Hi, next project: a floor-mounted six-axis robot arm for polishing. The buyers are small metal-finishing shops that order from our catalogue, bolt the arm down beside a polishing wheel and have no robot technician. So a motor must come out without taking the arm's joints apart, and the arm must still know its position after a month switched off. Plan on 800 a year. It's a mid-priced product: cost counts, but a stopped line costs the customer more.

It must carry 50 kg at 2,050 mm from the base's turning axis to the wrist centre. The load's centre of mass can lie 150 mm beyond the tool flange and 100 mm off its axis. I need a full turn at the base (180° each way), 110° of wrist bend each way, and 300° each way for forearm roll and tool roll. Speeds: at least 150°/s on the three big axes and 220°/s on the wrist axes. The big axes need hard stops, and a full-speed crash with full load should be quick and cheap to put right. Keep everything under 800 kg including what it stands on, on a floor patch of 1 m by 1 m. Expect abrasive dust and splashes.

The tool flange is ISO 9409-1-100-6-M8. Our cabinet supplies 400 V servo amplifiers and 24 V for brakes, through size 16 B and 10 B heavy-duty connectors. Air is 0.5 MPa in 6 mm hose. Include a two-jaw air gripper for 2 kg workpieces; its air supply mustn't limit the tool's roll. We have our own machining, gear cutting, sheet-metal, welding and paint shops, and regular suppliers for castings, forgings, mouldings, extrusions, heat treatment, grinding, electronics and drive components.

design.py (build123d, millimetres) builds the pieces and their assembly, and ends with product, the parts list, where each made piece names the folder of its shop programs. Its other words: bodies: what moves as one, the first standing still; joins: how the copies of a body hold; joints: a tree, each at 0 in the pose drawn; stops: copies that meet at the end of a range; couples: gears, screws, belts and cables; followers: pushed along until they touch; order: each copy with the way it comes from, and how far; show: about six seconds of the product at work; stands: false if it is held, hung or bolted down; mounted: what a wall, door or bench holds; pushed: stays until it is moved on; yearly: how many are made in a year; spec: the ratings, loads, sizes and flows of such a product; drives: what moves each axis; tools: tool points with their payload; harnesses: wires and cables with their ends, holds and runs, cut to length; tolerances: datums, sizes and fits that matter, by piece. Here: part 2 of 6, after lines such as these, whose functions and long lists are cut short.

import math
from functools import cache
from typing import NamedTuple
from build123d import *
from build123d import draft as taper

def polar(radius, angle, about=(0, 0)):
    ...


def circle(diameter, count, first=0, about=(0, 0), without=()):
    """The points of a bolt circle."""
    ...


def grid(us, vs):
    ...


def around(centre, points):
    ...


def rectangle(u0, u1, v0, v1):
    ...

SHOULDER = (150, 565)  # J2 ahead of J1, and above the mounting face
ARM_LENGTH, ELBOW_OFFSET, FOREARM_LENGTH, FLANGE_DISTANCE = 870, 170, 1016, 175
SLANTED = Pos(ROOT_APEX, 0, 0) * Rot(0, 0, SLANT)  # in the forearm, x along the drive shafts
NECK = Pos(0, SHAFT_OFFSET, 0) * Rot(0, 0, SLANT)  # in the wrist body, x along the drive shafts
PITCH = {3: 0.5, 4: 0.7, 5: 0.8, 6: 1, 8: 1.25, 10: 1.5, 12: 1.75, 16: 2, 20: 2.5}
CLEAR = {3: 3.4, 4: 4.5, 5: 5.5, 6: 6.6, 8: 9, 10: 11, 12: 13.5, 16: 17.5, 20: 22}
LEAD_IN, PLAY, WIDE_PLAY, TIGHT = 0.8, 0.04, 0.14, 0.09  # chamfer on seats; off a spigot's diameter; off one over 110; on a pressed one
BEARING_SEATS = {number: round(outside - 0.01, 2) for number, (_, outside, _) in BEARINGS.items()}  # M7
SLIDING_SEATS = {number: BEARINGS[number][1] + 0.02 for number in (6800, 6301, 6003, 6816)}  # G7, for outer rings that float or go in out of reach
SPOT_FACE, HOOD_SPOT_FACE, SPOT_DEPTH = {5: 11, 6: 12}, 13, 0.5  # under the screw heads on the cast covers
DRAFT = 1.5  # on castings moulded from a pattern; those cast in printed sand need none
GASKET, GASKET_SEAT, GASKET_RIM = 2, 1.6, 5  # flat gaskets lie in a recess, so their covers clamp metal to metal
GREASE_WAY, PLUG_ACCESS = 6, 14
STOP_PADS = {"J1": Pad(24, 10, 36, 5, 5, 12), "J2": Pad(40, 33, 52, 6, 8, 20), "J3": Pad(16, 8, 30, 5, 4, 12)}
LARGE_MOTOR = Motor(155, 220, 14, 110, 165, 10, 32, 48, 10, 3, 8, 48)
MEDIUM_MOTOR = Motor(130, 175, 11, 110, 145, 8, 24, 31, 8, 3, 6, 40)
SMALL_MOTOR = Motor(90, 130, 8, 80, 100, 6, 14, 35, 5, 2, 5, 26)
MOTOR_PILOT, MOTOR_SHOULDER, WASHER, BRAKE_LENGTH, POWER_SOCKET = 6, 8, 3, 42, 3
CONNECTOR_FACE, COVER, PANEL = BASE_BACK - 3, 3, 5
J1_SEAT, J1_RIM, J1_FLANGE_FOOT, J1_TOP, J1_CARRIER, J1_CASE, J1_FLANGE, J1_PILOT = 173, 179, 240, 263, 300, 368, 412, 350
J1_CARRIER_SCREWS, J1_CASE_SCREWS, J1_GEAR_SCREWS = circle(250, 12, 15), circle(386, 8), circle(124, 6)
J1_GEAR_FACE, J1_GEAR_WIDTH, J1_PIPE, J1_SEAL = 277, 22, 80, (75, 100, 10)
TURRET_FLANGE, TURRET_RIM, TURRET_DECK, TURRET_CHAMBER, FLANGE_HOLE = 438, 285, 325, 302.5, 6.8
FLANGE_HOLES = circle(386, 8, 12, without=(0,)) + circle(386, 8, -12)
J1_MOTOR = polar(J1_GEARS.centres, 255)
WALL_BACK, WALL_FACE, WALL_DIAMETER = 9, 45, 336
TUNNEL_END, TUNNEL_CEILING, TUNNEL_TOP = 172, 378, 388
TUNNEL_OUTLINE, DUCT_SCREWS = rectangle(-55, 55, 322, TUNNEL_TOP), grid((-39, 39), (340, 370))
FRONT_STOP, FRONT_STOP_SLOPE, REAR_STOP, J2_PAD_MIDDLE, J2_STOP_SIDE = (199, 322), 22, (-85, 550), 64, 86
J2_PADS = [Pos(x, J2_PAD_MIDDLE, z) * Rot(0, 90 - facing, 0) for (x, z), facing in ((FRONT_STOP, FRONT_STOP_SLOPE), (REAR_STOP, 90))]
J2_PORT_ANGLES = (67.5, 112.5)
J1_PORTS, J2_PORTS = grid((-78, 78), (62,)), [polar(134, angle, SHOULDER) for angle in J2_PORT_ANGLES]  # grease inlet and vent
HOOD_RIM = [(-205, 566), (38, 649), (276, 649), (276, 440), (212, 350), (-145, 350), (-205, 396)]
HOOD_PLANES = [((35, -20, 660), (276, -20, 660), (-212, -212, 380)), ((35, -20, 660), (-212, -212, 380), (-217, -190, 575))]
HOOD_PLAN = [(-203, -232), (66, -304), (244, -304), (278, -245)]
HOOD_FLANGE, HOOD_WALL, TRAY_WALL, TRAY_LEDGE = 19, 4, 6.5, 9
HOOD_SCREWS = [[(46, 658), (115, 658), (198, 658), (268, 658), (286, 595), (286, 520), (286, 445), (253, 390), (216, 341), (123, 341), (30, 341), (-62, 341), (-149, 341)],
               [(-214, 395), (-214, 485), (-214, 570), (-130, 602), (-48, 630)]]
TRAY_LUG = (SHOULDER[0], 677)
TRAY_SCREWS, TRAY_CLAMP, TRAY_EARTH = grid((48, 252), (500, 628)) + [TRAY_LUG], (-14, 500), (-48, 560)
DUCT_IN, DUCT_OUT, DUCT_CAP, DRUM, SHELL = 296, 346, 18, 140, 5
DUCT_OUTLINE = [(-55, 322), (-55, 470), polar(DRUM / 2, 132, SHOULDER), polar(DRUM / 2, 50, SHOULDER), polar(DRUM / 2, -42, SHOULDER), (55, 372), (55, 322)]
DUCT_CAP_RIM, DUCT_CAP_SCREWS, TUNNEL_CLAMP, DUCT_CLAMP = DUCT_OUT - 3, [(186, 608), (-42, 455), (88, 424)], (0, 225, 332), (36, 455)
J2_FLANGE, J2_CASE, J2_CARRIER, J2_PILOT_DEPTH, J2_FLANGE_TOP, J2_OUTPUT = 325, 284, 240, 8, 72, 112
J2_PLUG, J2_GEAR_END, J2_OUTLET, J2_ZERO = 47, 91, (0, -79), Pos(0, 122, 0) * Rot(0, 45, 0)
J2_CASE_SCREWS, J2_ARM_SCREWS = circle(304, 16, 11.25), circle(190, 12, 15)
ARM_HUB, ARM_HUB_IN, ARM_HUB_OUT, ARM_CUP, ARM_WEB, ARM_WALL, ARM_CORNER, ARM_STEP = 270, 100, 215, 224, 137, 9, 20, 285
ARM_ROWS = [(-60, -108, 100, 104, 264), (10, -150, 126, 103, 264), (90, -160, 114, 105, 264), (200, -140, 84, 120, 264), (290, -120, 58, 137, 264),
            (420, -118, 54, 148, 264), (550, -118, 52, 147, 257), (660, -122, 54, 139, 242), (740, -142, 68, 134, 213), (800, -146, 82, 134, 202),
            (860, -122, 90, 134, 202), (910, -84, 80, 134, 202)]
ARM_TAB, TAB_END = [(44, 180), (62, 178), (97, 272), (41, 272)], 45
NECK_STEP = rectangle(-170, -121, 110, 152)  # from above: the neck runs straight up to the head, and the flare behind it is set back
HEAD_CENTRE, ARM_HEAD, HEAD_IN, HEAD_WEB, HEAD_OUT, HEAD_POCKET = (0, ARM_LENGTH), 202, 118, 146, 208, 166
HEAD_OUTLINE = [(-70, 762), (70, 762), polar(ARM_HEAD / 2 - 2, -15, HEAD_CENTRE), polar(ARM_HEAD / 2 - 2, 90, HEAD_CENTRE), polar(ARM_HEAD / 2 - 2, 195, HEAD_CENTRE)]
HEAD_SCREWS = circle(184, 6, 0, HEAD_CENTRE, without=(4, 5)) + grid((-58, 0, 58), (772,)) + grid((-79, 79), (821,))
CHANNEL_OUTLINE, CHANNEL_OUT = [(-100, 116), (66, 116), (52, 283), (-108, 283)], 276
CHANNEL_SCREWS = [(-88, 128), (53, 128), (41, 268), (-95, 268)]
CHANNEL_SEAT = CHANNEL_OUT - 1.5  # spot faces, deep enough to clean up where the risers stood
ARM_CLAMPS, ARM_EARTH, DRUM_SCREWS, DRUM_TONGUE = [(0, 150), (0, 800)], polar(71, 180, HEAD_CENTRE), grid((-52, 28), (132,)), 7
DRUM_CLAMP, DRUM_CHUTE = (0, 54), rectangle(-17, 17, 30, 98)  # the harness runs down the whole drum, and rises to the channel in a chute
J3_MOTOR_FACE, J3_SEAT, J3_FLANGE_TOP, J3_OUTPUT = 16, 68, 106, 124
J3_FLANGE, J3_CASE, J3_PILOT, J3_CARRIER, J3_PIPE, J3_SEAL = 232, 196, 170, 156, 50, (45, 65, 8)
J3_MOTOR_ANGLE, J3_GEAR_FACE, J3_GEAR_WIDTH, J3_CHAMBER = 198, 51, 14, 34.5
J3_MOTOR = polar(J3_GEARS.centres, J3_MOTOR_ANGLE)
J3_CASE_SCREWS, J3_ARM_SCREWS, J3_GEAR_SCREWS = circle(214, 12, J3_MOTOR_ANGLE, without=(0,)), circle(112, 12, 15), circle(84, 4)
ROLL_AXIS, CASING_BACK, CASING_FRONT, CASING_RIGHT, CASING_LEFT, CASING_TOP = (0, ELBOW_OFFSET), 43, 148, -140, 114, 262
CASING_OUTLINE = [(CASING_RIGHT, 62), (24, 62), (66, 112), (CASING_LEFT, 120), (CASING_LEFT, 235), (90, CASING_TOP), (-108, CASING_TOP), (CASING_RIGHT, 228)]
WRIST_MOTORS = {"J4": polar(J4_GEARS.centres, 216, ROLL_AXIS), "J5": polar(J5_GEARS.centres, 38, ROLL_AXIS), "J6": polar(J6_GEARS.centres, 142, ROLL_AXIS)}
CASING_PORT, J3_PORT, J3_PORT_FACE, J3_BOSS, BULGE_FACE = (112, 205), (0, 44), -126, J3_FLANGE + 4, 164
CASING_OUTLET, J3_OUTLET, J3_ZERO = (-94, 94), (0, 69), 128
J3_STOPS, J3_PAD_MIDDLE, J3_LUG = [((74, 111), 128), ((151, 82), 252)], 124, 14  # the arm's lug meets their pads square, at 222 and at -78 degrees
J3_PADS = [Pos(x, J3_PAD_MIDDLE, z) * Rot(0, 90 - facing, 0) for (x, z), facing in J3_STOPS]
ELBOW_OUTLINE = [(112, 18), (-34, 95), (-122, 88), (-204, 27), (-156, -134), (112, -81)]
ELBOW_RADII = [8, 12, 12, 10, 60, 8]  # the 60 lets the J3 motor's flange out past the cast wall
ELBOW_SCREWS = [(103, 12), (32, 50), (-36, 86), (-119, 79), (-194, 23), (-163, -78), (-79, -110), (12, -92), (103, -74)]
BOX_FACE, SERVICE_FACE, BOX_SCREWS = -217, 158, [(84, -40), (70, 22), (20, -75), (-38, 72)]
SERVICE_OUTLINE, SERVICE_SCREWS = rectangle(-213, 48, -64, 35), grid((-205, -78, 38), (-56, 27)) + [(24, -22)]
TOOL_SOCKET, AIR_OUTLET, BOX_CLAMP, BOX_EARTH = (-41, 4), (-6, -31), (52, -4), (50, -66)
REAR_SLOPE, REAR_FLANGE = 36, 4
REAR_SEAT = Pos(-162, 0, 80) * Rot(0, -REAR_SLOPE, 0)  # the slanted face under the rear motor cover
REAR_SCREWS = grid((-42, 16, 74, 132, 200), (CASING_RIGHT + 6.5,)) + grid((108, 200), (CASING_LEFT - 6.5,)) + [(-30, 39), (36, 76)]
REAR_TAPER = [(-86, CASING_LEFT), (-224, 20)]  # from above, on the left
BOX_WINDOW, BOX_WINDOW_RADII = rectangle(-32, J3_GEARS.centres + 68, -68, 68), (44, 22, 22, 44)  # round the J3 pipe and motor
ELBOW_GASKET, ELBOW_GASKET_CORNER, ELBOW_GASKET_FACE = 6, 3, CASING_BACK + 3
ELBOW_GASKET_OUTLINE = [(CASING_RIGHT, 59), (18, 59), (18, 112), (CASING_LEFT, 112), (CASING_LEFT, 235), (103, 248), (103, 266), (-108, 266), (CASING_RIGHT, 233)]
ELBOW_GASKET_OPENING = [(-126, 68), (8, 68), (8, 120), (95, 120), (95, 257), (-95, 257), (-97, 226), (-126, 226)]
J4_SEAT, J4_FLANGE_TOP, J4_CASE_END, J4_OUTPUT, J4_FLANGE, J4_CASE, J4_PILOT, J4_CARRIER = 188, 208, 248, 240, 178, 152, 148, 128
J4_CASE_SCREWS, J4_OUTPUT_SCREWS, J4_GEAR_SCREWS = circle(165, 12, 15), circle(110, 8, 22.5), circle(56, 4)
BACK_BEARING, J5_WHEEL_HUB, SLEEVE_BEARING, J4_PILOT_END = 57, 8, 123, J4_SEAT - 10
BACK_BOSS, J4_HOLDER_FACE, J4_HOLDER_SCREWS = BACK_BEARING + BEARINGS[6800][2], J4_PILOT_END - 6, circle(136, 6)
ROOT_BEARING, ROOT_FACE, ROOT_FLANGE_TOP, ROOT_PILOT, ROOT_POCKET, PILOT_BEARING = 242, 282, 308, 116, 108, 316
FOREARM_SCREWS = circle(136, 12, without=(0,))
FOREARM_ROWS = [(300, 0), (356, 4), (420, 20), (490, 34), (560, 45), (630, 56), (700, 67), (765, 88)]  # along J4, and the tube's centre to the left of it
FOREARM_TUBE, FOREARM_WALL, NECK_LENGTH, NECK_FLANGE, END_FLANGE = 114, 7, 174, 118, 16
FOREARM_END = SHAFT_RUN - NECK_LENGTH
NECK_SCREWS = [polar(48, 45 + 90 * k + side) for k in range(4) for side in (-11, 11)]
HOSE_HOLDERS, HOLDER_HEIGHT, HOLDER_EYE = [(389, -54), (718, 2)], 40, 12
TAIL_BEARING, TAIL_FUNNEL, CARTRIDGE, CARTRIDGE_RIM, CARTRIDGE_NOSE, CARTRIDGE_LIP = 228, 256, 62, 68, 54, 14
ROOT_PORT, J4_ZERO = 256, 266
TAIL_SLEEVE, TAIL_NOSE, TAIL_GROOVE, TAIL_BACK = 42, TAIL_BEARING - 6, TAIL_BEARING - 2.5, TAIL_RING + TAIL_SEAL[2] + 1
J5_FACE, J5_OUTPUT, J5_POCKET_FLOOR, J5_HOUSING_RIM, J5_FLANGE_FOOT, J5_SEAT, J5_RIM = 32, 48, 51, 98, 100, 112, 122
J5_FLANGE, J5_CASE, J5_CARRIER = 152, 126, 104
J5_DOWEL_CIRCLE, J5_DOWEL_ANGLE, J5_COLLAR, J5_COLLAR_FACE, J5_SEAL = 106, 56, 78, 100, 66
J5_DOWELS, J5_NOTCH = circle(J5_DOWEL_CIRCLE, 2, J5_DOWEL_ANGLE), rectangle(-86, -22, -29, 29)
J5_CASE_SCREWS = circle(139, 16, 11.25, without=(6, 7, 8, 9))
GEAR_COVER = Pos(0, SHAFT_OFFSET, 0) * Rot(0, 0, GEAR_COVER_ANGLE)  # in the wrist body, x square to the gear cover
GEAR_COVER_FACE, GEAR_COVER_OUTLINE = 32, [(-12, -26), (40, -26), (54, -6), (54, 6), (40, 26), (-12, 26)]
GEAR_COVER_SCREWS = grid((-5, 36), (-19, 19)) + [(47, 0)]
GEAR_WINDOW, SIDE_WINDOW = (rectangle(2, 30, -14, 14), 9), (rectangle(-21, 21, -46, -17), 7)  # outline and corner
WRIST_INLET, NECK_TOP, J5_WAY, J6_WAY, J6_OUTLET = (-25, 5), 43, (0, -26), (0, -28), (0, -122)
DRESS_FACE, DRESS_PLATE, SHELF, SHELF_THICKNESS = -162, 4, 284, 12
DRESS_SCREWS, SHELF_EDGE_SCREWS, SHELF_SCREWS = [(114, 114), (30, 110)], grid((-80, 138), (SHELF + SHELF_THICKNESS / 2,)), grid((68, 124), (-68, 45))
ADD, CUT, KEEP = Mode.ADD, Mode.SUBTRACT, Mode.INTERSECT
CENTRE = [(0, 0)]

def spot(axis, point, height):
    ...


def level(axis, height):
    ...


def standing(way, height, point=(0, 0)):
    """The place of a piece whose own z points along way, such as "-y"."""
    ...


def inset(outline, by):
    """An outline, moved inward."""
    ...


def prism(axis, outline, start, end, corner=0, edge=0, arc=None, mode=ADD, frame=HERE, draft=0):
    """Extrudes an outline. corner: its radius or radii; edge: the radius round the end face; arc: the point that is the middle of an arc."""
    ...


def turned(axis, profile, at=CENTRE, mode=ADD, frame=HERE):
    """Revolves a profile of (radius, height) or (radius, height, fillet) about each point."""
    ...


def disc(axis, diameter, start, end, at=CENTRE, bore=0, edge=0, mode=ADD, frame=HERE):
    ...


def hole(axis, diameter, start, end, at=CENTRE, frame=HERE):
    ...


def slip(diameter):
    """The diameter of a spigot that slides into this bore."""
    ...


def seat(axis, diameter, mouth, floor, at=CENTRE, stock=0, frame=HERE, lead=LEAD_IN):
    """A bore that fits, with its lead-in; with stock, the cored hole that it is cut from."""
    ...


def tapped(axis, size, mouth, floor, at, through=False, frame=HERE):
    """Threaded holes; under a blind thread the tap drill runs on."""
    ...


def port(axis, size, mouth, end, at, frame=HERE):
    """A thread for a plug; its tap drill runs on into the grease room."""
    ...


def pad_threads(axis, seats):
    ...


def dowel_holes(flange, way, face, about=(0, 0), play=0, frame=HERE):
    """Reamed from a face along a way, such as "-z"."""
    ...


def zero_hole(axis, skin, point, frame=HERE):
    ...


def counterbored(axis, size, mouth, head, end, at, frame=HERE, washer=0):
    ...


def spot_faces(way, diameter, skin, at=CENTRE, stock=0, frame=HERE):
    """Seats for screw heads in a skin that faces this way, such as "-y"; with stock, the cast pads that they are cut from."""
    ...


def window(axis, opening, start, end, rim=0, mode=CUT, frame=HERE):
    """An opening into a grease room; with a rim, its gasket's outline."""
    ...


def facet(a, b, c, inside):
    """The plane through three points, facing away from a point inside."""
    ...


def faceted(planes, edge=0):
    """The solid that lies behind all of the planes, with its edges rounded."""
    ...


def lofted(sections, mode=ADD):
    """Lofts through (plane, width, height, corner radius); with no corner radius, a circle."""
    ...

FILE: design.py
def make_stop_pad(axis):
    size = STOP_PADS[axis]
    with BuildPart() as pad:
        disc("z", size.diameter, 0, size.length, bore=CLEAR[size.screw])
        hole("z", size.bore, size.floor, size.length)
    return pad.part


# ================================================================ turret and its covers
def motor_holes(motor, about=(0, 0), turn=0):
    return circle(motor.circle, 4, 45 + turn, about)


def turret_casting(stock=0):
    x, y = J1_MOTOR
    with BuildPart() as turret:
        turned("z", [(0, J1_TOP - stock), (J1_FLANGE / 2, J1_TOP - stock), (J1_FLANGE / 2, J1_TOP + 2), (TURRET_FLANGE / 2, J1_TOP + 2), (TURRET_FLANGE / 2, TURRET_RIM, 3),
                     (168, TURRET_RIM, 8), (164, TURRET_DECK - 3, 8), (0, TURRET_DECK - 3)])
        prism("z", rectangle(x - 79, x + 79, y - 79, y + 79), TURRET_RIM + 15, TURRET_DECK + stock, corner=18)
        disc("z", 96, TURRET_RIM - 5, TURRET_RIM + 16, [J1_MOTOR])
        for angle in (22, 68, 112, 158, 202, 338):
            prism("y", [(150, 280), (205, 280), (205, 290), (178, 318), (150, 318)], -7, 7, frame=Rot(0, 0, angle))
        # The wall that carries J2, its rear web and its buttresses.
        wall = [(-75, 300), (150, 300), (205, 330), polar(WALL_DIAMETER / 2, -28, SHOULDER), polar(WALL_DIAMETER / 2, 75, SHOULDER), polar(WALL_DIAMETER / 2, 170, SHOULDER)]
        prism("y", wall, WALL_FACE - 3, WALL_BACK + 3, arc=4)
        prism("y", [(-124, 300), (0, 300), (10, 636), (-112, 570)], 32, WALL_BACK + 3, corner=8)
        prism("y", [(100, 280), (212, 280), (212, 345), (100, 345)], WALL_BACK + 3, WALL_FACE - 4, corner=6)
        disc("y", J2_FLANGE + 3, WALL_FACE - 4, WALL_FACE + stock, [SHOULDER])
        prism("y", rectangle(36, 264, 484, 646), WALL_BACK + 4, WALL_BACK - stock, corner=12)
        disc("y", WALL_DIAMETER - 8, WALL_BACK + 4, WALL_BACK + 1.5, [SHOULDER])
        disc("y", 30, WALL_BACK + 4, WALL_BACK - stock, J2_PORTS + [TRAY_LUG])
        prism("z", rectangle(122, 178, WALL_BACK + 5, WALL_FACE - 5), 725, 747, corner=4, edge=2)
        prism("z", rectangle(-20, 20, WALL_BACK + 5, WALL_FACE - 5), 160, 174, corner=4, edge=2, frame=Pos(spot("y", SHOULDER, 0)) * Rot(0, 52, 0))
        for rib in (72, 128):
            prism("x", [(-80, 315), (14, 315), (14, 470), (2, 470)], rib - 8, rib + 8)
        prism("y", rectangle(-55, 55, 290, TUNNEL_TOP), WALL_BACK + 4, TUNNEL_END + stock, corner=12)
        # Seats of the J2 pads, the rear one on a rib, and the J1 dog.
        prism("y", [(100, 280), (210, 280), polar(30, FRONT_STOP_SLOPE - 90, FRONT_STOP), polar(23, FRONT_STOP_SLOPE + 90, FRONT_STOP), (100, 343)], 30, J2_STOP_SIDE)
        middle, top = REAR_STOP
        prism("x", [(30, top - 74), (J2_STOP_SIDE, top - 18), (J2_STOP_SIDE, top), (30, top)], middle - 22, middle + 22)
        prism("x", [(30, 315), (60, 315), (J2_STOP_SIDE - 2, top - 10), (30, top - 10)], middle - 21, middle - 7)
        prism("x", rectangle(-50, 50, 266, 288), 206, 245)
        prism("x", [(-50, 270), (-50, 262), (-16, 243), (16, 243), (50, 262), (50, 270)], 222, 245)
        prism("z", rectangle(209, 236, -14, 14), 270, 220, corner=4)
        hole("z", 21, TURRET_RIM - 8, TURRET_DECK + 5, J1_CASE_SCREWS)
        # Gear chamber and cable tunnel
        hole("z", 232, J1_TOP - 5, TURRET_CHAMBER)
        hole("z", 72, J1_TOP - 5, TURRET_DECK + 5, [J1_MOTOR])
        prism("y", rectangle(-28, 28, TURRET_DECK + 3, TUNNEL_CEILING), 0, TUNNEL_END + 5, corner=10, mode=CUT)
        prism("y", rectangle(-40, 40, TURRET_DECK + 3, TUNNEL_CEILING), WALL_BACK + 5, TUNNEL_END - 30, corner=10, edge=8, mode=CUT)
        disc("z", J1_PIPE + 8, TURRET_DECK - 3, TUNNEL_CEILING, edge=10, mode=CUT)
        hole("z", J1_PIPE - 2 * stock, TURRET_CHAMBER - 1, TURRET_DECK)
        hole("y", 70, 0, WALL_FACE + 5, [SHOULDER])
        for angle in J2_PORT_ANGLES:  # grooves lead the grease past the J2 reducer's case
            prism("y", rectangle(100, 140.5, -7, 7), WALL_FACE, 28, corner=3, mode=CUT, frame=Pos(spot("y", SHOULDER, 0)) * Rot(0, -angle, 0))
        seat("z", J1_PILOT, J1_TOP, J1_TOP + 8, stock=stock)
        seat("y", J2_CASE, WALL_FACE, WALL_FACE - J2_PILOT_DEPTH - 0.5, [SHOULDER], stock)
    return turret.part


def make_turret():
    with BuildPart() as turret:
        add(turret_casting())
        seat("z", LARGE_MOTOR.pilot, TURRET_DECK, TURRET_DECK - MOTOR_PILOT - 0.5, [J1_MOTOR])
        seat("y", LARGE_MOTOR.pilot, WALL_BACK, WALL_BACK + MOTOR_PILOT + 0.5, [SHOULDER])
        hole("z", CLEAR[12], TURRET_RIM - 8, J1_TOP, J1_CASE_SCREWS)
        tapped("z", 10, TURRET_DECK, TURRET_DECK - 13.5, motor_holes(LARGE_MOTOR, J1_MOTOR))
        tapped("y", 10, WALL_BACK, WALL_BACK + 13.5, motor_holes(LARGE_MOTOR, SHOULDER))
        tapped("y", 12, WALL_FACE, WALL_FACE - 22, around(SHOULDER, J2_CASE_SCREWS))
        tapped("y", 6, WALL_BACK, WALL_BACK + 13, TRAY_SCREWS)
        tapped("y", 10, WALL_BACK, WALL_FACE - J2_PILOT_DEPTH - 0.5, J2_PORTS, through=True)
        tapped("y", 6, TUNNEL_END, TUNNEL_END - 13, DUCT_SCREWS)
        hole("y", round(12 - PITCH[12], 1), WALL_FACE, WALL_BACK, around(SHOULDER, J2_CASE_SCREWS[:8] + J2_CASE_SCREWS[-1:]))
        hole("z", FLANGE_HOLE, J1_TOP, TURRET_RIM, FLANGE_HOLES)
        dowel_holes("J1 case", "+z", J1_TOP)
        dowel_holes("J2 case", "-y", WALL_FACE, SHOULDER)
        tapped("z", 10, TURRET_DECK - 3, TURRET_CHAMBER, J1_PORTS, through=True)
        pad_threads("J2", J2_PADS)
    return turret.part


HOOD_INSIDE = (100, -250, 550)
RIM_PLANES = [facet(*points, HOOD_INSIDE) for points in HOOD_PLANES]


def on_rim(point, plane):
    """A point of the side view, carried onto one of the rim's planes."""
    start = spot("y", point, 0)
    return start + Vector(0, (plane.origin - start).dot(plane.z_dir) / plane.z_dir.Y, 0)


HOOD_SCREW_PLACES = [Plane(on_rim(point, plane), z_dir=-plane.z_dir).location for plane, points in zip(RIM_PLANES, HOOD_SCREWS) for point in points]
# The hood's top overhangs the last two screws: they sit on low pads, which a disc cutter faces from beside the rim
HOOD_SPOTS, HOOD_PADS, HOOD_PAD = HOOD_SCREW_PLACES[:-2], HOOD_SCREW_PLACES[-2:], 10
HOOD_SEATS = [place * Pos(0, 0, HOOD_WALL + rise) for places, rise in ((HOOD_SPOTS, -SPOT_DEPTH), (HOOD_PADS, SPOT_DEPTH)) for place in places]


def hood_facets():
    """Top and front run square to the turret's wall; the lower and rear facets lean with the rim's screws."""
    main, rear = RIM_PLANES
    across = Vector(0, 1, 0)
    walls = [(rear, across), (main, across), (main, across), (main, main.z_dir), (main, main.z_dir), (main, main.z_dir), (rear, rear.z_dir)]
    planes = [facet(on_rim(a, plane), on_rim(b, plane), on_rim(a, plane) + way, HOOD_INSIDE) for a, b, (plane, way) in zip(HOOD_RIM, HOOD_RIM[1:] + HOOD_RIM, walls)]
    return planes + [facet((*a, 0), (*b, 0), (*a, 1), HOOD_INSIDE) for a, b in zip(HOOD_PLAN, HOOD_PLAN[1:])]


def hood_casting(stock=0):
    with BuildPart() as hood:
        prism("y", inset(HOOD_RIM, -HOOD_FLANGE), -320, 20, corner=8)
        add(faceted([plane.offset(-HOOD_WALL) for plane in RIM_PLANES]), mode=CUT)
        add(faceted(hood_facets(), HOOD_WALL + 3))
        add(faceted([plane.offset(-HOOD_WALL) for plane in hood_facets()], 3), mode=CUT)
        add(faceted(RIM_PLANES), mode=KEEP)
        for place in HOOD_SPOTS:
            spot_faces("+z", HOOD_SPOT_FACE, HOOD_WALL, stock=stock, frame=place)
        for place in HOOD_PADS:
            disc("z", HOOD_PAD, HOOD_WALL - 1, HOOD_WALL + SPOT_DEPTH + stock * 2 / 3, frame=place)
    return hood.part


def make_shoulder_hood():
    with BuildPart() as hood:
        add(hood_casting())
        for place in HOOD_SCREW_PLACES:
            hole("z", CLEAR[5], -1, HOOD_WALL + 1, frame=place)
    return hood.part


def tray_casting(stock=0):
    outline, (x, y) = inset(HOOD_RIM, -HOOD_FLANGE), J1_MOTOR
    plan = [(-240, -320), (320, -320), (320, WALL_BACK), (-76, WALL_BACK), (-240, -190)]
    with BuildPart() as room:
        prism("y", inset(outline, TRAY_WALL), -320, WALL_BACK, corner=4)
        prism("z", inset(plan, TRAY_WALL), 300, 700, mode=KEEP)
        add(faceted([plane.offset(TRAY_LEDGE) for plane in RIM_PLANES]), mode=CUT)
    with BuildPart() as mouth:
        prism("y", HOOD_RIM, -320, WALL_BACK - TRAY_WALL, corner=8)
        add(faceted([plane.offset(TRAY_LEDGE + 1) for plane in RIM_PLANES]), mode=KEEP)
    with BuildPart() as tray:
        prism("y", outline, -320, WALL_BACK, corner=8)
        prism("z", plan, 300, 700, mode=KEEP)
        for hollow in (faceted(RIM_PLANES), room.part, mouth.part):
            add(hollow, mode=CUT)
        disc("y", 18, WALL_BACK - 1, WALL_BACK - 12, [TRAY_CLAMP, TRAY_EARTH])
        prism("y", around(TRAY_LUG, [(-28, -11), (28, -11), (0, 15)]), WALL_BACK, WALL_BACK - TRAY_WALL, corner=[0, 0, 9])
        spot_faces("-y", SPOT_FACE[6], WALL_BACK - TRAY_WALL, TRAY_SCREWS, stock)
        spot_faces("-y", SPOT_FACE[5], WALL_BACK - 12, [TRAY_EARTH], stock)
        # Windows for the motors, the buttresses and the cables
        prism("y", [(-60, 320), (140, 320), (140, 484), (231, 484), (231, 646), (60, 646), (60, 400), (-60, 400)], -5, WALL_BACK + 1, corner=3, mode=CUT)
        prism("z", [(x - 81, y - 81), (x + 81, y - 81), (x + 81, -84), (140, -84), (140, 20), (-60, 20), (-60, -40), (x - 81, -40)], 320, 345, corner=6, mode=CUT)
    return tray.part


def make_hood_tray():
    with BuildPart() as tray:
        add(tray_casting())
        hole("y", CLEAR[6], WALL_BACK - TRAY_WALL, WALL_BACK, TRAY_SCREWS)
        tapped("y", 6, WALL_BACK, WALL_BACK - 12, [TRAY_CLAMP], through=True)
        tapped("y", 5, WALL_BACK, WALL_BACK - 12, [TRAY_EARTH], through=True)
        for place in HOOD_SCREW_PLACES:
            tapped("z", 5, 1, -TRAY_LEDGE - 2, CENTRE, frame=place)
    return tray.part


def duct_outline(by):
    """The duct's side, moved inward."""
    straight = inset(DUCT_OUTLINE, by)
    return straight[:2] + [polar(DRUM / 2 - by, angle, SHOULDER) for angle in (132, 50, -42)] + straight[5:]


def duct_casting(stock=0):
    with BuildPart() as duct:
        prism("y", DUCT_OUTLINE, DUCT_OUT + stock, DUCT_IN, corner=[12, 30, 0, 0, 0, 0, 12], arc=3)
        prism("y", TUNNEL_OUTLINE, TUNNEL_END - stock, DUCT_IN, corner=12)
        prism("y", duct_outline(SHELL), DUCT_OUT + 5, DUCT_IN + SHELL, corner=[7, 25, 0, 0, 0, 0, 7], arc=3, mode=CUT)
        prism("y", inset(TUNNEL_OUTLINE, SHELL + 1), DUCT_IN + 10, TUNNEL_END + 6, corner=7, mode=CUT)
        prism("y", rectangle(-28, 28, 332, TUNNEL_CEILING), TUNNEL_END - 5, TUNNEL_END + 10, corner=10, mode=CUT)
        hole("y", 84, DUCT_IN - 1, DUCT_IN + 10, [SHOULDER])
        disc("y", 20, DUCT_IN + 2, DUCT_OUT + stock, DUCT_CAP_SCREWS)
        # Bosses for the harness's clamps
        disc("z", 14, TUNNEL_CLAMP[2] - 8, TUNNEL_CLAMP[2], [TUNNEL_CLAMP[:2]])
        disc("y", 14, DUCT_IN + 2, DUCT_IN + 10, [DUCT_CLAMP])
    return duct.part


def make_cable_duct():
    with BuildPart() as duct:
        add(duct_casting())
        hole("y", CLEAR[6], TUNNEL_END, TUNNEL_END + 6, DUCT_SCREWS)
        tapped("y", 6, DUCT_OUT, DUCT_OUT - 14, DUCT_CAP_SCREWS)
        tapped("z", 6, TUNNEL_CLAMP[2] - 10, TUNNEL_CLAMP[2], [TUNNEL_CLAMP[:2]], through=True)
        tapped("y", 6, DUCT_IN, DUCT_IN + 10, [DUCT_CLAMP], through=True)
    return duct.part


def duct_cap_dome():
    """It parts at the stock on its rim."""
    with BuildPart() as dome:
        prism("y", DUCT_OUTLINE, DUCT_CAP_RIM, DUCT_OUT + DUCT_CAP, corner=[16, 30, 0, 0, 0, 20, 16], edge=15, arc=3, draft=DRAFT)
    return dome.part


def duct_cap_casting():
    rim, top = DUCT_CAP_RIM, DUCT_OUT + DUCT_CAP
    with BuildPart() as cap:
        add(duct_cap_dome())
        prism("y", duct_outline(SHELL), rim, top - SHELL, corner=[11, 25, 0, 0, 0, 25, 11], edge=10, arc=3, mode=CUT, draft=DRAFT)
        disc("y", 19, rim, top - SHELL + 0.5, DUCT_CAP_SCREWS)
    return cap.part


def make_duct_cap():
    with BuildPart() as cap:
        add(duct_cap_casting())
        split(bisect_by=level("y", DUCT_OUT), keep=Keep.BOTTOM)
        counterbored("y", 6, DUCT_OUT + DUCT_CAP, DUCT_OUT + 8, DUCT_OUT, DUCT_CAP_SCREWS, washer=11.5)
        seat("y", SPOT_FACE[6], DUCT_OUT + DUCT_CAP, DUCT_OUT + 8, DUCT_CAP_SCREWS)  # breaks the counterbores' edges
    return cap.part


# ================================================================ lower arm
def arm_sections(rows, wall):
    return [(Plane(((x0 + x1) / 2, (y0 + y1) / 2, z)), x1 - x0 - 2 * wall, y1 - y0 - 2 * wall, ARM_CORNER - wall) for z, x0, x1, y0, y1 in rows]


@cache
def arm_room():
    """The core of the neck, from the hub to the head"""
    with BuildPart() as room:
        lofted(arm_sections(ARM_ROWS, ARM_WALL))
        prism("z", inset(NECK_STEP, -ARM_WALL), 600, 900, corner=4 + ARM_WALL, mode=CUT)
        prism("x", [(90, 60), (ARM_HUB_OUT - 14, 60), (ARM_HUB_OUT - 14, ARM_STEP + 12), (280, ARM_STEP + 12), (280, 735), (HEAD_OUT - 14, 750), (HEAD_OUT - 14, 815), (90, 815)], -200, 200, mode=KEEP)
        hole("y", ARM_HUB - 10, 80, 290)
        hole("y", ARM_HEAD - 8, 100, HEAD_WEB + 6, [HEAD_CENTRE])
    return room.part


def arm_casting(stock=0):
    with BuildPart() as arm:
        lofted(arm_sections(ARM_ROWS, 0))
        prism("z", NECK_STEP, 600, 900, corner=4, mode=CUT)
        prism("x", rectangle(ARM_HUB_OUT - 3, 300, -100, ARM_STEP), -200, 200, corner=4, mode=CUT)
        turned("y", [(0, ARM_HUB_IN - stock), (ARM_HUB / 2, ARM_HUB_IN - stock), (ARM_HUB / 2, ARM_HUB_OUT - 1, 10), (0, ARM_HUB_OUT - 1)])
        disc("y", ARM_HEAD, HEAD_IN - stock, HEAD_OUT - 2, [HEAD_CENTRE])
        prism("y", HEAD_OUTLINE, HEAD_OUT - 12, HEAD_OUT + stock, corner=[8, 8], arc=3)
        prism("y", [(-98, 116), (64, 116), (50, 276), (-104, 276)], ARM_HUB_OUT - 8, ARM_HUB_OUT, corner=8)
        prism("y", ARM_TAB, 150, TAB_END - stock, corner=6)  # meets the J2 stop pads
        prism("z", [(4, -24), (-7, -7), (-25, 4), (4, 4)], 0, 80, arc=1, frame=Pos(43, 118, 186) * Rot(-10.5, 0, 0))  # blends it into the arm
        prism("y", [(46, 715), (80, 722), (84, 762), (56, 770)], 160, J3_PAD_MIDDLE - J3_LUG / 2, corner=3)  # meets the J3 pads
        prism("y", [(40, 730), (40, 655), (44, 655), (78, 730)], 158, 141)  # the lug's gusset
        prism("y", rectangle(-58, -4, 640, 668), 146, 135, corner=4, edge=1.5)
        add(arm_room(), mode=CUT)
        hole("y", ARM_CUP, ARM_WEB - 2, ARM_HUB_OUT + 5)
        disc("y", ARM_CUP - 14, ARM_WEB - 3, ARM_WEB + stock)
        hole("y", 90, J2_OUTPUT - 5, ARM_WEB + 5)
        prism("z", rectangle(-30, 30, 160, 196), 100, 140, corner=12, mode=CUT)
        prism("z", rectangle(-40, 30, 219, 253), ARM_STEP - 2, ARM_STEP + 20, corner=10, mode=CUT)
        prism("x", rectangle(178, 240, -30, 30), 100, 150, corner=22, mode=CUT, frame=Rot(0, 50, 0))  # drain notch in the hub's rim
        prism("x", rectangle(80, J2_OUTPUT - 4, -58, 58), 100, 150, corner=7, mode=CUT, frame=Rot(0, 34, 0))  # notch over the reducer's screws
        hole("y", HEAD_POCKET, HEAD_WEB + 4, HEAD_OUT + 5, [HEAD_CENTRE])
        hole("y", 60, HEAD_IN - 5, HEAD_WEB + 5, [HEAD_CENTRE])
        seat("y", J2_CARRIER, ARM_HUB_IN, J2_OUTPUT, stock=stock)
        seat("y", J3_CARRIER, HEAD_IN, J3_OUTPUT, [HEAD_CENTRE], stock)
    return arm.part


def make_lower_arm():
    with BuildPart() as arm:
        add(arm_casting())
        hole("y", HEAD_POCKET - 6, HEAD_WEB, HEAD_WEB + 5, [HEAD_CENTRE])
        hole("y", CLEAR[12], J2_OUTPUT, ARM_WEB, J2_ARM_SCREWS)
        hole("y", CLEAR[10], J3_OUTPUT, HEAD_WEB, around(HEAD_CENTRE, J3_ARM_SCREWS))
        tapped("y", 5, HEAD_OUT, HEAD_OUT - 10.5, HEAD_SCREWS)
        dowel_holes("J2 carrier", "+y", J2_OUTPUT)
        dowel_holes("J3 carrier", "+y", J3_OUTPUT, HEAD_CENTRE)
        hole("y", PLUG_ACCESS, J2_OUTPUT, ARM_WEB, [J2_OUTLET])
        hole("y", PLUG_ACCESS, J3_OUTPUT, HEAD_WEB, around(HEAD_CENTRE, [J3_OUTLET]))
        zero_hole("x", ARM_HUB / 2, (0, 0), J2_ZERO)
        zero_hole("x", ARM_HEAD / 2, (J3_ZERO, ARM_LENGTH))
        tapped("y", 6, ARM_HUB_OUT, ARM_HUB_OUT - 14, CHANNEL_SCREWS + DRUM_SCREWS + ARM_CLAMPS[:1])
        tapped("y", 6, HEAD_WEB, HEAD_WEB - 12, ARM_CLAMPS[1:])
        tapped("y", 6, ARM_WEB, ARM_WEB - 12, [DRUM_CLAMP])
        tapped("y", 5, HEAD_WEB, HEAD_WEB - 8, [ARM_EARTH])
    return arm.part

def drum_casting(stock=0):
    """Leads the harness from the J2 axis up the arm. It is fitted first, and leaves the clamp open until the cover goes on."""
    seam, floor = CHANNEL_OUTLINE[0][1] - 2, ARM_HUB_OUT + DRUM_TONGUE
    with BuildPart() as drum:
        prism("y", [(-48, 30), (48, 30), (55, seam), (-68, seam)], ARM_HUB_OUT + 2, CHANNEL_OUT - 3)
        fillet(drum.faces().sort_by(Axis.Y)[-1].edges().sort_by(Axis.Z)[1:3], 8)
        disc("y", DRUM, ARM_WEB + 18, DUCT_IN - 3)
        prism("y", inset(DRUM_CHUTE, -SHELL), ARM_WEB + 18, floor, corner=6 + SHELL)
        prism("y", rectangle(-61, 37, seam - 8, 139), ARM_HUB_OUT, floor, corner=6)
        hole("y", DRUM - 2 * SHELL, ARM_WEB, DUCT_IN)
        prism("y", DRUM_CHUTE, ARM_WEB, floor + 1, corner=6, mode=CUT)
        prism("y", [(-43, 30), (43, 30), (51, 130), (-67, 130)], floor, CHANNEL_OUT - 8, edge=3, mode=CUT)
        spot_faces("+y", SPOT_FACE[6], floor, DRUM_SCREWS, stock)
    return drum.part


def make_arm_cable_drum():
    with BuildPart() as drum:
        add(drum_casting())
        hole("y", CLEAR[6], ARM_HUB_OUT, ARM_HUB_OUT + DRUM_TONGUE, DRUM_SCREWS)
    return drum.part


def channel_block():
    with BuildPart() as block:
        prism("y", CHANNEL_OUTLINE, ARM_HUB_OUT, CHANNEL_OUT, corner=12, edge=5, draft=DRAFT)
    return block.part


def channel_casting():
    with BuildPart() as cover:
        add(channel_block())
        prism("y", inset(CHANNEL_OUTLINE, SHELL), ARM_HUB_OUT, CHANNEL_OUT - SHELL, corner=7, mode=CUT, draft=DRAFT)
        prism("y", rectangle(-64, 40, 110, 130), ARM_HUB_OUT - 5, CHANNEL_OUT - 8, mode=CUT)
        prism("y", rectangle(-44, 28, 270, 290), ARM_HUB_OUT - 5, 256, mode=CUT)
        disc("y", 18, ARM_HUB_OUT, CHANNEL_OUT - 2, CHANNEL_SCREWS)
    return cover.part


def make_arm_cable_cover():
    with BuildPart() as cover:
        add(channel_casting())
        hole("y", CLEAR[6], ARM_HUB_OUT, CHANNEL_OUT, CHANNEL_SCREWS)
        hole("y", SPOT_FACE[6], CHANNEL_SEAT, CHANNEL_OUT, CHANNEL_SCREWS)
    return cover.part


def make_arm_head_cover():
    with BuildPart() as cover:
        prism("z", HEAD_OUTLINE, 0, COVER, corner=[8, 8], arc=3)
        hole("z", CLEAR[5], 0, COVER, HEAD_SCREWS)
    return cover.part


# ================================================================ elbow
def casing_casting(stock=0):
    with BuildPart() as casing:
        prism("x", CASING_OUTLINE, ELBOW_GASKET_FACE, CASING_FRONT, corner=16, edge=12)
        prism("x", ELBOW_GASKET_OUTLINE, ELBOW_GASKET_FACE, ELBOW_GASKET_FACE + 7, corner=ELBOW_GASKET_CORNER)
        turned("x", [(0, 130), (98, 130), (98, 166, 8), (91, 170, 4), (90, J4_SEAT + stock), (0, J4_SEAT + stock)], [ROLL_AXIS])
        disc("x", 28, 140, J4_SEAT - 7, [polar(89, angle, ROLL_AXIS) for angle in (15, 45, 135, 165, 195, 315)], edge=9)
        prism("x", rectangle(-150, 150, CASING_TOP, 300), 100, 175, mode=CUT)
        prism("x", [(-118, 70), (-10, 70), (-10, 150), (-118, 150)], 140, BULGE_FACE, corner=24, edge=12)
        for y, z in WRIST_MOTORS.values():
            prism("x", rectangle(y - 45, y + 45, z - 45, z + 45), CASING_BACK + 8, CASING_BACK - stock, corner=8)
        disc("y", J3_BOSS, J3_MOTOR_FACE + 3, J3_SEAT + stock)
        prism("z", around(J3_PORT, rectangle(-15, 15, -18, 18)), -110, J3_PORT_FACE, corner=4, edge=2)
        disc("y", 168, J3_MOTOR_FACE - stock, J3_SEAT - 1, [J3_MOTOR], edge=10)
        prism("y", inset(BOX_WINDOW, -5), J3_MOTOR_FACE + 9, J3_MOTOR_FACE - stock, corner=[r + 5 for r in BOX_WINDOW_RADII], frame=Rot(0, -J3_MOTOR_ANGLE, 0))  # closes the box's window
        disc("y", 20, J3_MOTOR_FACE + 4, J3_MOTOR_FACE - stock, BOX_SCREWS)
        prism("y", [(60, 20), (112, 20), (140, 66), (140, 110), (60, 110)], 28, 62, corner=6)
        upper, lower = ([polar(12, facing + side, point) for side in (90, -90)] for point, facing in J3_STOPS)
        prism("y", [*upper, (100, 165), (140, 165), (166, 100), *lower], CASING_LEFT - 12, J3_PAD_MIDDLE + J3_LUG / 2, corner=[0, 0, 12, 12, 12])  # the J3 stop
        disc("y", 22, CASING_RIGHT + 4, DRESS_FACE, DRESS_SCREWS[:1])
        disc("y", 26, CASING_LEFT - 4, CASING_LEFT + 2, [CASING_PORT])
        disc("z", 22, CASING_TOP - 4, SHELF + stock, SHELF_SCREWS)
        # Chambers of the wrist gears and of the J3 gears
        prism("x", [(-128, 74), (-30, 74), (48, 108), (102, 165), (102, 230), (84, 250), (-102, 250), (-128, 222)], CASING_BACK + 17, 136, corner=10, mode=CUT)
        hole("x", J4_PILOT - 3 - stock, 100, J4_SEAT + 5, [ROLL_AXIS])
        hole("x", 68, CASING_BACK - 5, CASING_BACK + 20, list(WRIST_MOTORS.values()))
        hole("y", J3_PILOT - 8, J3_CHAMBER, J3_SEAT + 5)
        hole("y", 62, J3_MOTOR_FACE - 5, J3_SEAT - 6.5, [J3_MOTOR])
        hole("y", J3_PIPE - 2 * stock, J3_MOTOR_FACE - 5, J3_CHAMBER + 1)
        disc("x", 30, CASING_BACK + 15, BACK_BOSS, [ROLL_AXIS])
    return casing.part


def make_elbow_casing():
    with BuildPart() as casing:
        add(casing_casting())
        seat("x", J4_PILOT, J4_SEAT, J4_SEAT - 11, [ROLL_AXIS])
        seat("x", SLIDING_SEATS[6800], BACK_BOSS, BACK_BEARING - 1, [ROLL_AXIS])
        seat("x", SMALL_MOTOR.pilot, CASING_BACK, CASING_BACK + MOTOR_PILOT + 0.5, list(WRIST_MOTORS.values()))
        seat("y", J3_PILOT, J3_SEAT, J3_SEAT - 8)
        seat("y", MEDIUM_MOTOR.pilot, J3_MOTOR_FACE, J3_MOTOR_FACE + MOTOR_PILOT + 0.5, [J3_MOTOR])
        tapped("x", 6, J4_SEAT, J4_SEAT - 17, around(ROLL_AXIS, J4_CASE_SCREWS))
        tapped("x", 6, CASING_BACK, CASING_BACK + 9.6, [point for centre in WRIST_MOTORS.values() for point in motor_holes(SMALL_MOTOR, centre)])
        tapped("y", 8, J3_SEAT, J3_SEAT - 20, J3_CASE_SCREWS)
        tapped("y", 8, J3_MOTOR_FACE, J3_MOTOR_FACE + 11, motor_holes(MEDIUM_MOTOR, J3_MOTOR, J3_MOTOR_ANGLE))
        tapped("y", 6, J3_MOTOR_FACE, J3_MOTOR_FACE + 9, BOX_SCREWS)
        dowel_holes("J3 case", "-y", J3_SEAT)
        dowel_holes("J4 case", "-x", J4_SEAT, ROLL_AXIS)
        pad_threads("J3", J3_PADS)
        port("z", 10, J3_PORT_FACE, -60, [J3_PORT])
        port("x", 10, BULGE_FACE, 130, [CASING_OUTLET])
        tapped("y", 10, CASING_LEFT + 2, 102, [CASING_PORT], through=True)
        tapped("y", 6, DRESS_FACE, DRESS_FACE + 14, DRESS_SCREWS[:1])
        tapped("z", 8, SHELF, SHELF - 16, SHELF_SCREWS)
    return casing.part


REAR_FLANK = facet((*REAR_TAPER[0], 0), (*REAR_TAPER[1], 0), (*REAR_TAPER[0], 1), (0, 0, 0))


def elbow_box_casting(stock=0):
    """The box round the J3 motor, with the tray under the three wrist motors."""
    front, foot, head = CASING_BACK - 1, (REAR_SEAT * Pos(-62, 0, 0)).position, (REAR_SEAT * Pos(251, 0, 0)).position
    tray = [(foot.X, foot.Z), (-198, 22), (-100, 40), (front, 40), (front, head.Z), (head.X, head.Z)]
    nose = [(60, -75), (146, -75), (SERVICE_FACE - 2, -65), (SERVICE_FACE - 2, 43), (60, 43)]
    with BuildPart() as tray_room:
        prism("y", [(-215, 58), (-186, 30), (-100, 46), (front - 6, 46), (front - 6, 67), (60, 67), (60, 260)], CASING_RIGHT + 13, CASING_LEFT - 13)
        hole("y", J3_FLANGE + 18, J3_MOTOR_FACE - SHELL, 130)
        hole("y", 182, J3_MOTOR_FACE - SHELL, 130, [J3_MOTOR])
        split(bisect_by=REAR_FLANK.offset(-13), keep=Keep.BOTTOM)
    with BuildPart() as box:
        prism("y", tray, CASING_RIGHT, CASING_LEFT)
        hole("y", J3_FLANGE + 8, J3_MOTOR_FACE, 130)
        hole("y", 172, J3_MOTOR_FACE, 130, [J3_MOTOR])
        split(bisect_by=REAR_FLANK, keep=Keep.BOTTOM)
        prism("y", ELBOW_OUTLINE, BOX_FACE - stock, J3_MOTOR_FACE, corner=ELBOW_RADII)
        prism("y", nose, BOX_FACE + 3, J3_MOTOR_FACE, corner=6)
        prism("y", [(124, -75), *nose[1:3], (SERVICE_FACE - 2, 35), (124, 35)], 10, 50, corner=4)
        prism("x", SERVICE_OUTLINE, SERVICE_FACE - 8, SERVICE_FACE + stock, corner=5)
        disc("y", 22, CASING_RIGHT + 4, DRESS_FACE, DRESS_SCREWS[1:])
        prism("y", rectangle(119, 145, -26, -1), CASING_RIGHT + 2, CASING_RIGHT - 6, corner=4, edge=2, frame=REAR_SEAT)
        prism("y", inset(ELBOW_OUTLINE, SHELL), BOX_FACE - 5, J3_MOTOR_FACE - SHELL, corner=[r - SHELL for r in ELBOW_RADII], mode=CUT)
        prism("y", rectangle(70, SERVICE_FACE - 14, -69, 37), BOX_FACE + 22, J3_MOTOR_FACE - SHELL, corner=4, mode=CUT)
        prism("y", rectangle(113, SERVICE_FACE - 14, -69, 37), BOX_FACE + 9, BOX_FACE + 23, corner=4, mode=CUT)
        add(tray_room.part, mode=CUT)
        disc("y", 15, BOX_FACE - stock, BOX_FACE + 18, ELBOW_SCREWS)
        disc("y", 14, J3_MOTOR_FACE - 1, J3_MOTOR_FACE - 14, [BOX_CLAMP, BOX_EARTH])
        prism("x", rectangle(-194, 12, -46, 18), SERVICE_FACE - 20, SERVICE_FACE + 5, corner=6, mode=CUT)
        prism("y", BOX_WINDOW, J3_MOTOR_FACE - 8, J3_MOTOR_FACE, corner=list(BOX_WINDOW_RADII), mode=CUT, frame=Rot(0, -J3_MOTOR_ANGLE, 0))
    return box.part


def make_elbow_box():
    with BuildPart() as box:
        add(elbow_box_casting())
        tapped("y", 5, BOX_FACE, BOX_FACE + 11, ELBOW_SCREWS)
        tapped("x", 5, SERVICE_FACE, SERVICE_FACE - 10.5, SERVICE_SCREWS)
        tapped("z", 5, 0, -10, REAR_SCREWS, frame=REAR_SEAT)
        tapped("y", 6, DRESS_FACE, DRESS_FACE + 14, DRESS_SCREWS[1:])
        tapped("y", 6, J3_MOTOR_FACE, J3_MOTOR_FACE - 14, [BOX_CLAMP], through=True)
        tapped("y", 5, J3_MOTOR_FACE, J3_MOTOR_FACE - 14, [BOX_EARTH], through=True)
        hole("y", CLEAR[6], J3_MOTOR_FACE - SHELL, J3_MOTOR_FACE, BOX_SCREWS)
    return box.part


def make_elbow_gasket():
    with BuildPart() as gasket:
        prism("z", ELBOW_GASKET_OUTLINE, 0, ELBOW_GASKET, corner=ELBOW_GASKET_CORNER)
        prism("z", ELBOW_GASKET_OPENING, 0, ELBOW_GASKET, corner=ELBOW_GASKET_CORNER, mode=CUT)
    return gasket.part


def make_elbow_cover():
    with BuildPart() as cover:
        prism("z", ELBOW_OUTLINE, 0, COVER, corner=ELBOW_RADII)
        hole("z", CLEAR[5], 0, COVER, ELBOW_SCREWS)
    return cover.part


def make_service_plate():
    with BuildPart() as plate:
        prism("z", SERVICE_OUTLINE, 0, COVER, corner=5)
        hole("z", CLEAR[5], 0, COVER, SERVICE_SCREWS)
        hole("z", 12.5, 0, COVER, [TOOL_SOCKET, AIR_OUTLET])
    return plate.part


def rear_cover_casting(stock=0):
    inside, right, left = (-100, 0, 200), CASING_RIGHT + 13, CASING_LEFT - 13
    side = [(-166, 70), (-141, 223), (-82, 265), (40, 265)]
    planes = [facet(spot("y", a, 0), spot("y", b, 0), spot("y", a, 1), inside) for a, b in zip(side, side[1:])]
    planes += [facet((0, y, 0), (1, y, 0), (0, y, 1), inside) for y in (right, left)]
    planes += [facet((-142, right, 217), (-75, right, 142), (44, -99, 265), inside), REAR_FLANK.offset(-13)]
    with BuildPart() as cover:
        add(faceted(planes, HOOD_WALL + 2))
        split(bisect_by=Plane(REAR_SEAT))
        prism("z", rectangle(-60, 260, CASING_RIGHT, CASING_LEFT), 0, REAR_FLANGE, corner=5, frame=REAR_SEAT)
        add(faceted([plane.offset(-HOOD_WALL) for plane in planes], 2), mode=CUT)
        split(bisect_by=REAR_FLANK, keep=Keep.BOTTOM)
        split(bisect_by=level("x", CASING_BACK - 1), keep=Keep.BOTTOM)
        spot_faces("+z", SPOT_FACE[5], REAR_FLANGE, REAR_SCREWS, stock, REAR_SEAT)
    return cover.part


def make_rear_motor_cover():
    with BuildPart() as cover:
        add(rear_cover_casting())
        hole("z", CLEAR[5], 0, REAR_FLANGE, REAR_SCREWS, frame=REAR_SEAT)
    return cover.part


# ================================================================ forearm and wrist
def make_root_housing():
    """The ring between the J4 reducer and the forearm, round the conical gears."""
    with BuildPart() as housing:
        turned("z", [(14, J4_OUTPUT - 5), (19.2, J4_OUTPUT - 5), (20 - PLAY / 2, J4_OUTPUT - 4.2), (20 - PLAY / 2, J4_OUTPUT), (63, J4_OUTPUT), (63, J4_CASE_END + 1),
                     (J4_CASE / 2, J4_CASE_END + 1), (J4_CASE / 2, ROOT_FACE - 1), (J4_CASE / 2 - 1, ROOT_FACE), (14, ROOT_FACE)])
        seat("z", ROOT_PILOT, ROOT_FACE, ROOT_FACE - 4)
        hole("z", 93, ROOT_BEARING + 9, ROOT_FACE)
        hole("z", ROOT_POCKET - 4, ROOT_FACE - 9, ROOT_FACE)
        seat("z", BEARING_SEATS[6002], ROOT_BEARING + 9, ROOT_BEARING)
        counterbored("z", 8, ROOT_FACE, J4_OUTPUT + 26, J4_OUTPUT, J4_OUTPUT_SCREWS)
        tapped("z", 8, ROOT_FACE, ROOT_FACE - 17, FOREARM_SCREWS)
        dowel_holes("J4 carrier", "+z", J4_OUTPUT)
        dowel_holes("forearm", "-z", ROOT_FACE)
        zero_hole("x", J4_CASE / 2, (0, J4_ZERO))
        for side in (1, -1):  # grease inlet and outlet of the conical gears
            port("y", 6, side * J4_CASE / 2, side * 40, [(0, ROOT_PORT)])
    return housing.part


def across_shafts(distance):
    return Plane(SLANTED * standing("+x", distance))


def forearm_skin(stock=0):
    with BuildPart() as skin:
        lofted([(Plane(standing("+x", x, (y, 0))), FOREARM_TUBE, 0, 0) for x, y in FOREARM_ROWS] + [(across_shafts(FOREARM_END - 8), FOREARM_TUBE, 0, 0)])
        disc("x", J4_CASE, ROOT_FACE - stock, ROOT_FLANGE_TOP, edge=1)
        disc("x", slip(ROOT_PILOT) + 2 * stock, ROOT_FACE - 3 - stock, ROOT_FACE)
        disc("x", NECK_FLANGE, FOREARM_END - END_FLANGE - 1, FOREARM_END + stock, frame=SLANTED)
        turned("x", [(0, 200), (27.5, 200), (27.5, 320, 30), (24, 420), (0, 420)], frame=SLANTED)
        for x, y in HOSE_HOLDERS:
            prism("y", rectangle(x - 16, x + 16, -28, 28), y + 24, y, corner=8)
        # Four pockets for the wrist's screws leave four ribs.
        back = FOREARM_END - END_FLANGE
        for k in range(4):
            prism("y", [(back, 38), (back, 90), (back - 125, 90), (back - 52, 38)], -20, 20, corner=[0, 0, 0, 60], mode=CUT, frame=SLANTED * Rot(45 + 90 * k, 0, 0))
    return skin.part


def forearm_room():
    """The tube's core, and the pocket round the conical gears"""
    bore = FOREARM_TUBE - 2 * FOREARM_WALL
    with BuildPart() as room:
        lofted([(Plane(standing("+x", x, (y, 0))), bore, 0, 0) for x, y in [(334, 4)] + FOREARM_ROWS[1:-1]])
        x, y = FOREARM_ROWS[-2]
        lofted([(Plane(standing("+x", x - 1, (y, 0))), bore - 2, 0, 0), (across_shafts(FOREARM_END - 75), 58, 0, 0)])
        disc("x", 60, FOREARM_END - 80, FOREARM_END + 10, frame=SLANTED)
        # A funnel of 15 degrees leads the tail sleeve into its seat before any gear meshes.
        cored, way = TAIL_SLEEVE / 2 - 2.5, TAIL_SLEEVE / 2 + 1
        turned("x", [(0, TAIL_BEARING), (29, TAIL_BEARING), (29, TAIL_FUNNEL + 26), (cored + 7, TAIL_FUNNEL + 26), (cored, TAIL_FUNNEL), (0, TAIL_FUNNEL)], mode=CUT, frame=SLANTED)
        turned("x", [(0, 200), (cored, 200), (cored, TAIL_FUNNEL), (way, TAIL_FUNNEL + 13), (way, FOREARM_END - 70), (0, FOREARM_END - 70)], frame=SLANTED)
        disc("x", ROOT_POCKET, ROOT_FACE - 20, 302)
        disc("x", 88, 300, PILOT_BEARING - 2)
    return room.part


def forearm_casting(stock=0):
    with BuildPart() as forearm:
        add(forearm_skin(stock))
        add(forearm_room(), mode=CUT)
    return forearm.part


def make_forearm():
    with BuildPart() as forearm:
        add(forearm_casting())
        seat("x", SLIDING_SEATS[6800], PILOT_BEARING - 2, PILOT_BEARING + 5)
        hole("x", 15, PILOT_BEARING, PILOT_BEARING + 7)
        hole("x", TAIL_SLEEVE, 195, TAIL_FUNNEL + 13, frame=SLANTED)
        dowel_holes("forearm", "+x", ROOT_FACE, play=0.1)
        dowel_holes("neck", "-x", FOREARM_END, play=0.1, frame=SLANTED)
        seat("x", CARTRIDGE_RIM, FOREARM_END, FOREARM_END - CARTRIDGE_LIP, frame=SLANTED)
        hole("x", CLEAR[8], ROOT_FACE, ROOT_FLANGE_TOP, FOREARM_SCREWS)
        hole("x", CLEAR[8], FOREARM_END - END_FLANGE, FOREARM_END, NECK_SCREWS, frame=SLANTED)
        for x, y in HOSE_HOLDERS:
            tapped("y", 5, y, y + 10, grid((x,), (-20, 20)))
    return forearm.part


def wrist_body_casting(stock=0):
    # Sections of the neck: distance from the J5 axis, inner side, outer side, height, corner.
    rows = [(-150, -54, 54, 108, 53), (-132, -48, 53, 98, 44), (-112, -42, 52, 89, 32), (-85, -40, 53, 87, 26), (-50, -38, 54, 87, 24), (-15, -30, 52, 87, 24), (20, -28, 46, 78, 24)]
    with BuildPart() as body:
        lofted([(Plane(NECK * standing("+x", x, ((y0 + y1) / 2, 0))), y1 - y0, height, corner) for x, y0, y1, height, corner in rows])
        turned("x", [(0, -NECK_LENGTH - stock), (NECK_FLANGE / 2, -NECK_LENGTH - stock), (NECK_FLANGE / 2, -146, 25), (38, -118), (0, -118)], frame=NECK)
        hole("y", J5_FLANGE + 12, 60, J5_SEAT + 2)
        turned("y", [(0, J5_SEAT - stock), (J5_FLANGE / 2, J5_SEAT - stock), (J5_FLANGE / 2, J5_RIM, 1), (63, J5_RIM), (61, 131, 6), (48, 137, 12), (45, 180, 14), (0, 180)])
        disc("x", CARTRIDGE + 9, -120, -30, edge=3, frame=NECK)
        prism("y", J5_NOTCH, J5_SEAT + 6, J5_SEAT - 4, corner=4)
        disc("y", J5_COLLAR, J5_SEAT + 2, J5_COLLAR_FACE - stock)  # bears on the O-ring in the J5 reducer's case
        prism("x", rectangle(-90, 120, -70, 70), GEAR_COVER_FACE - 3, 120, mode=CUT, frame=GEAR_COVER)
        prism("x", GEAR_COVER_OUTLINE, 12, GEAR_COVER_FACE + stock, corner=6, frame=GEAR_COVER)
        # Room for the cartridge and the bevel gears
        turned("x", [(0, -190), (CARTRIDGE / 2 - 3, -190), (CARTRIDGE / 2 - 3, -60), (30, -56), (30, -12, 8), (16, 8), (0, 8)], mode=CUT, frame=NECK)
        turned("y", [(0, 95), (31, 95), (31, 134, 8), (20, 150), (0, 150)], mode=CUT)
        window("x", GEAR_WINDOW, -5, GEAR_COVER_FACE + 5, frame=GEAR_COVER)
    return body.part


def make_wrist_body():
    with BuildPart() as body:
        add(wrist_body_casting())
        hole("y", 6, J5_SEAT, J5_SEAT + 8, J5_DOWELS)
        seat("x", CARTRIDGE, -NECK_LENGTH, -CARTRIDGE_NOSE, frame=NECK)
        tapped("x", 8, -NECK_LENGTH, -NECK_LENGTH + 17, NECK_SCREWS, frame=NECK)
        dowel_holes("neck", "+x", -NECK_LENGTH, frame=NECK)
        tapped("z", 10, NECK_TOP + 3, 20, [WRIST_INLET], through=True, frame=NECK)
        counterbored("y", 5, J5_RIM + 1, J5_RIM - 5, J5_SEAT, J5_CASE_SCREWS)
        tapped("x", 5, GEAR_COVER_FACE, GEAR_COVER_FACE - 11, GEAR_COVER_SCREWS, frame=GEAR_COVER)
        window("x", GEAR_WINDOW, GEAR_COVER_FACE, GEAR_COVER_FACE - GASKET_SEAT, GASKET_RIM, frame=GEAR_COVER)
    return body.part


def flat_gasket(opening):
    with BuildPart() as gasket:
        window("z", opening, 0, GASKET, GASKET_RIM, ADD)
        window("z", opening, 0, GASKET)
    return gasket.part


def make_gear_cover_gasket():
    return flat_gasket(GEAR_WINDOW)


def make_side_cover_gasket():
    return flat_gasket(SIDE_WINDOW)


def make_wrist_gear_cover():
    with BuildPart() as cover:
        prism("z", GEAR_COVER_OUTLINE, 0, COVER, corner=6)
        hole("z", CLEAR[5], 0, COVER, GEAR_COVER_SCREWS)
    return cover.part
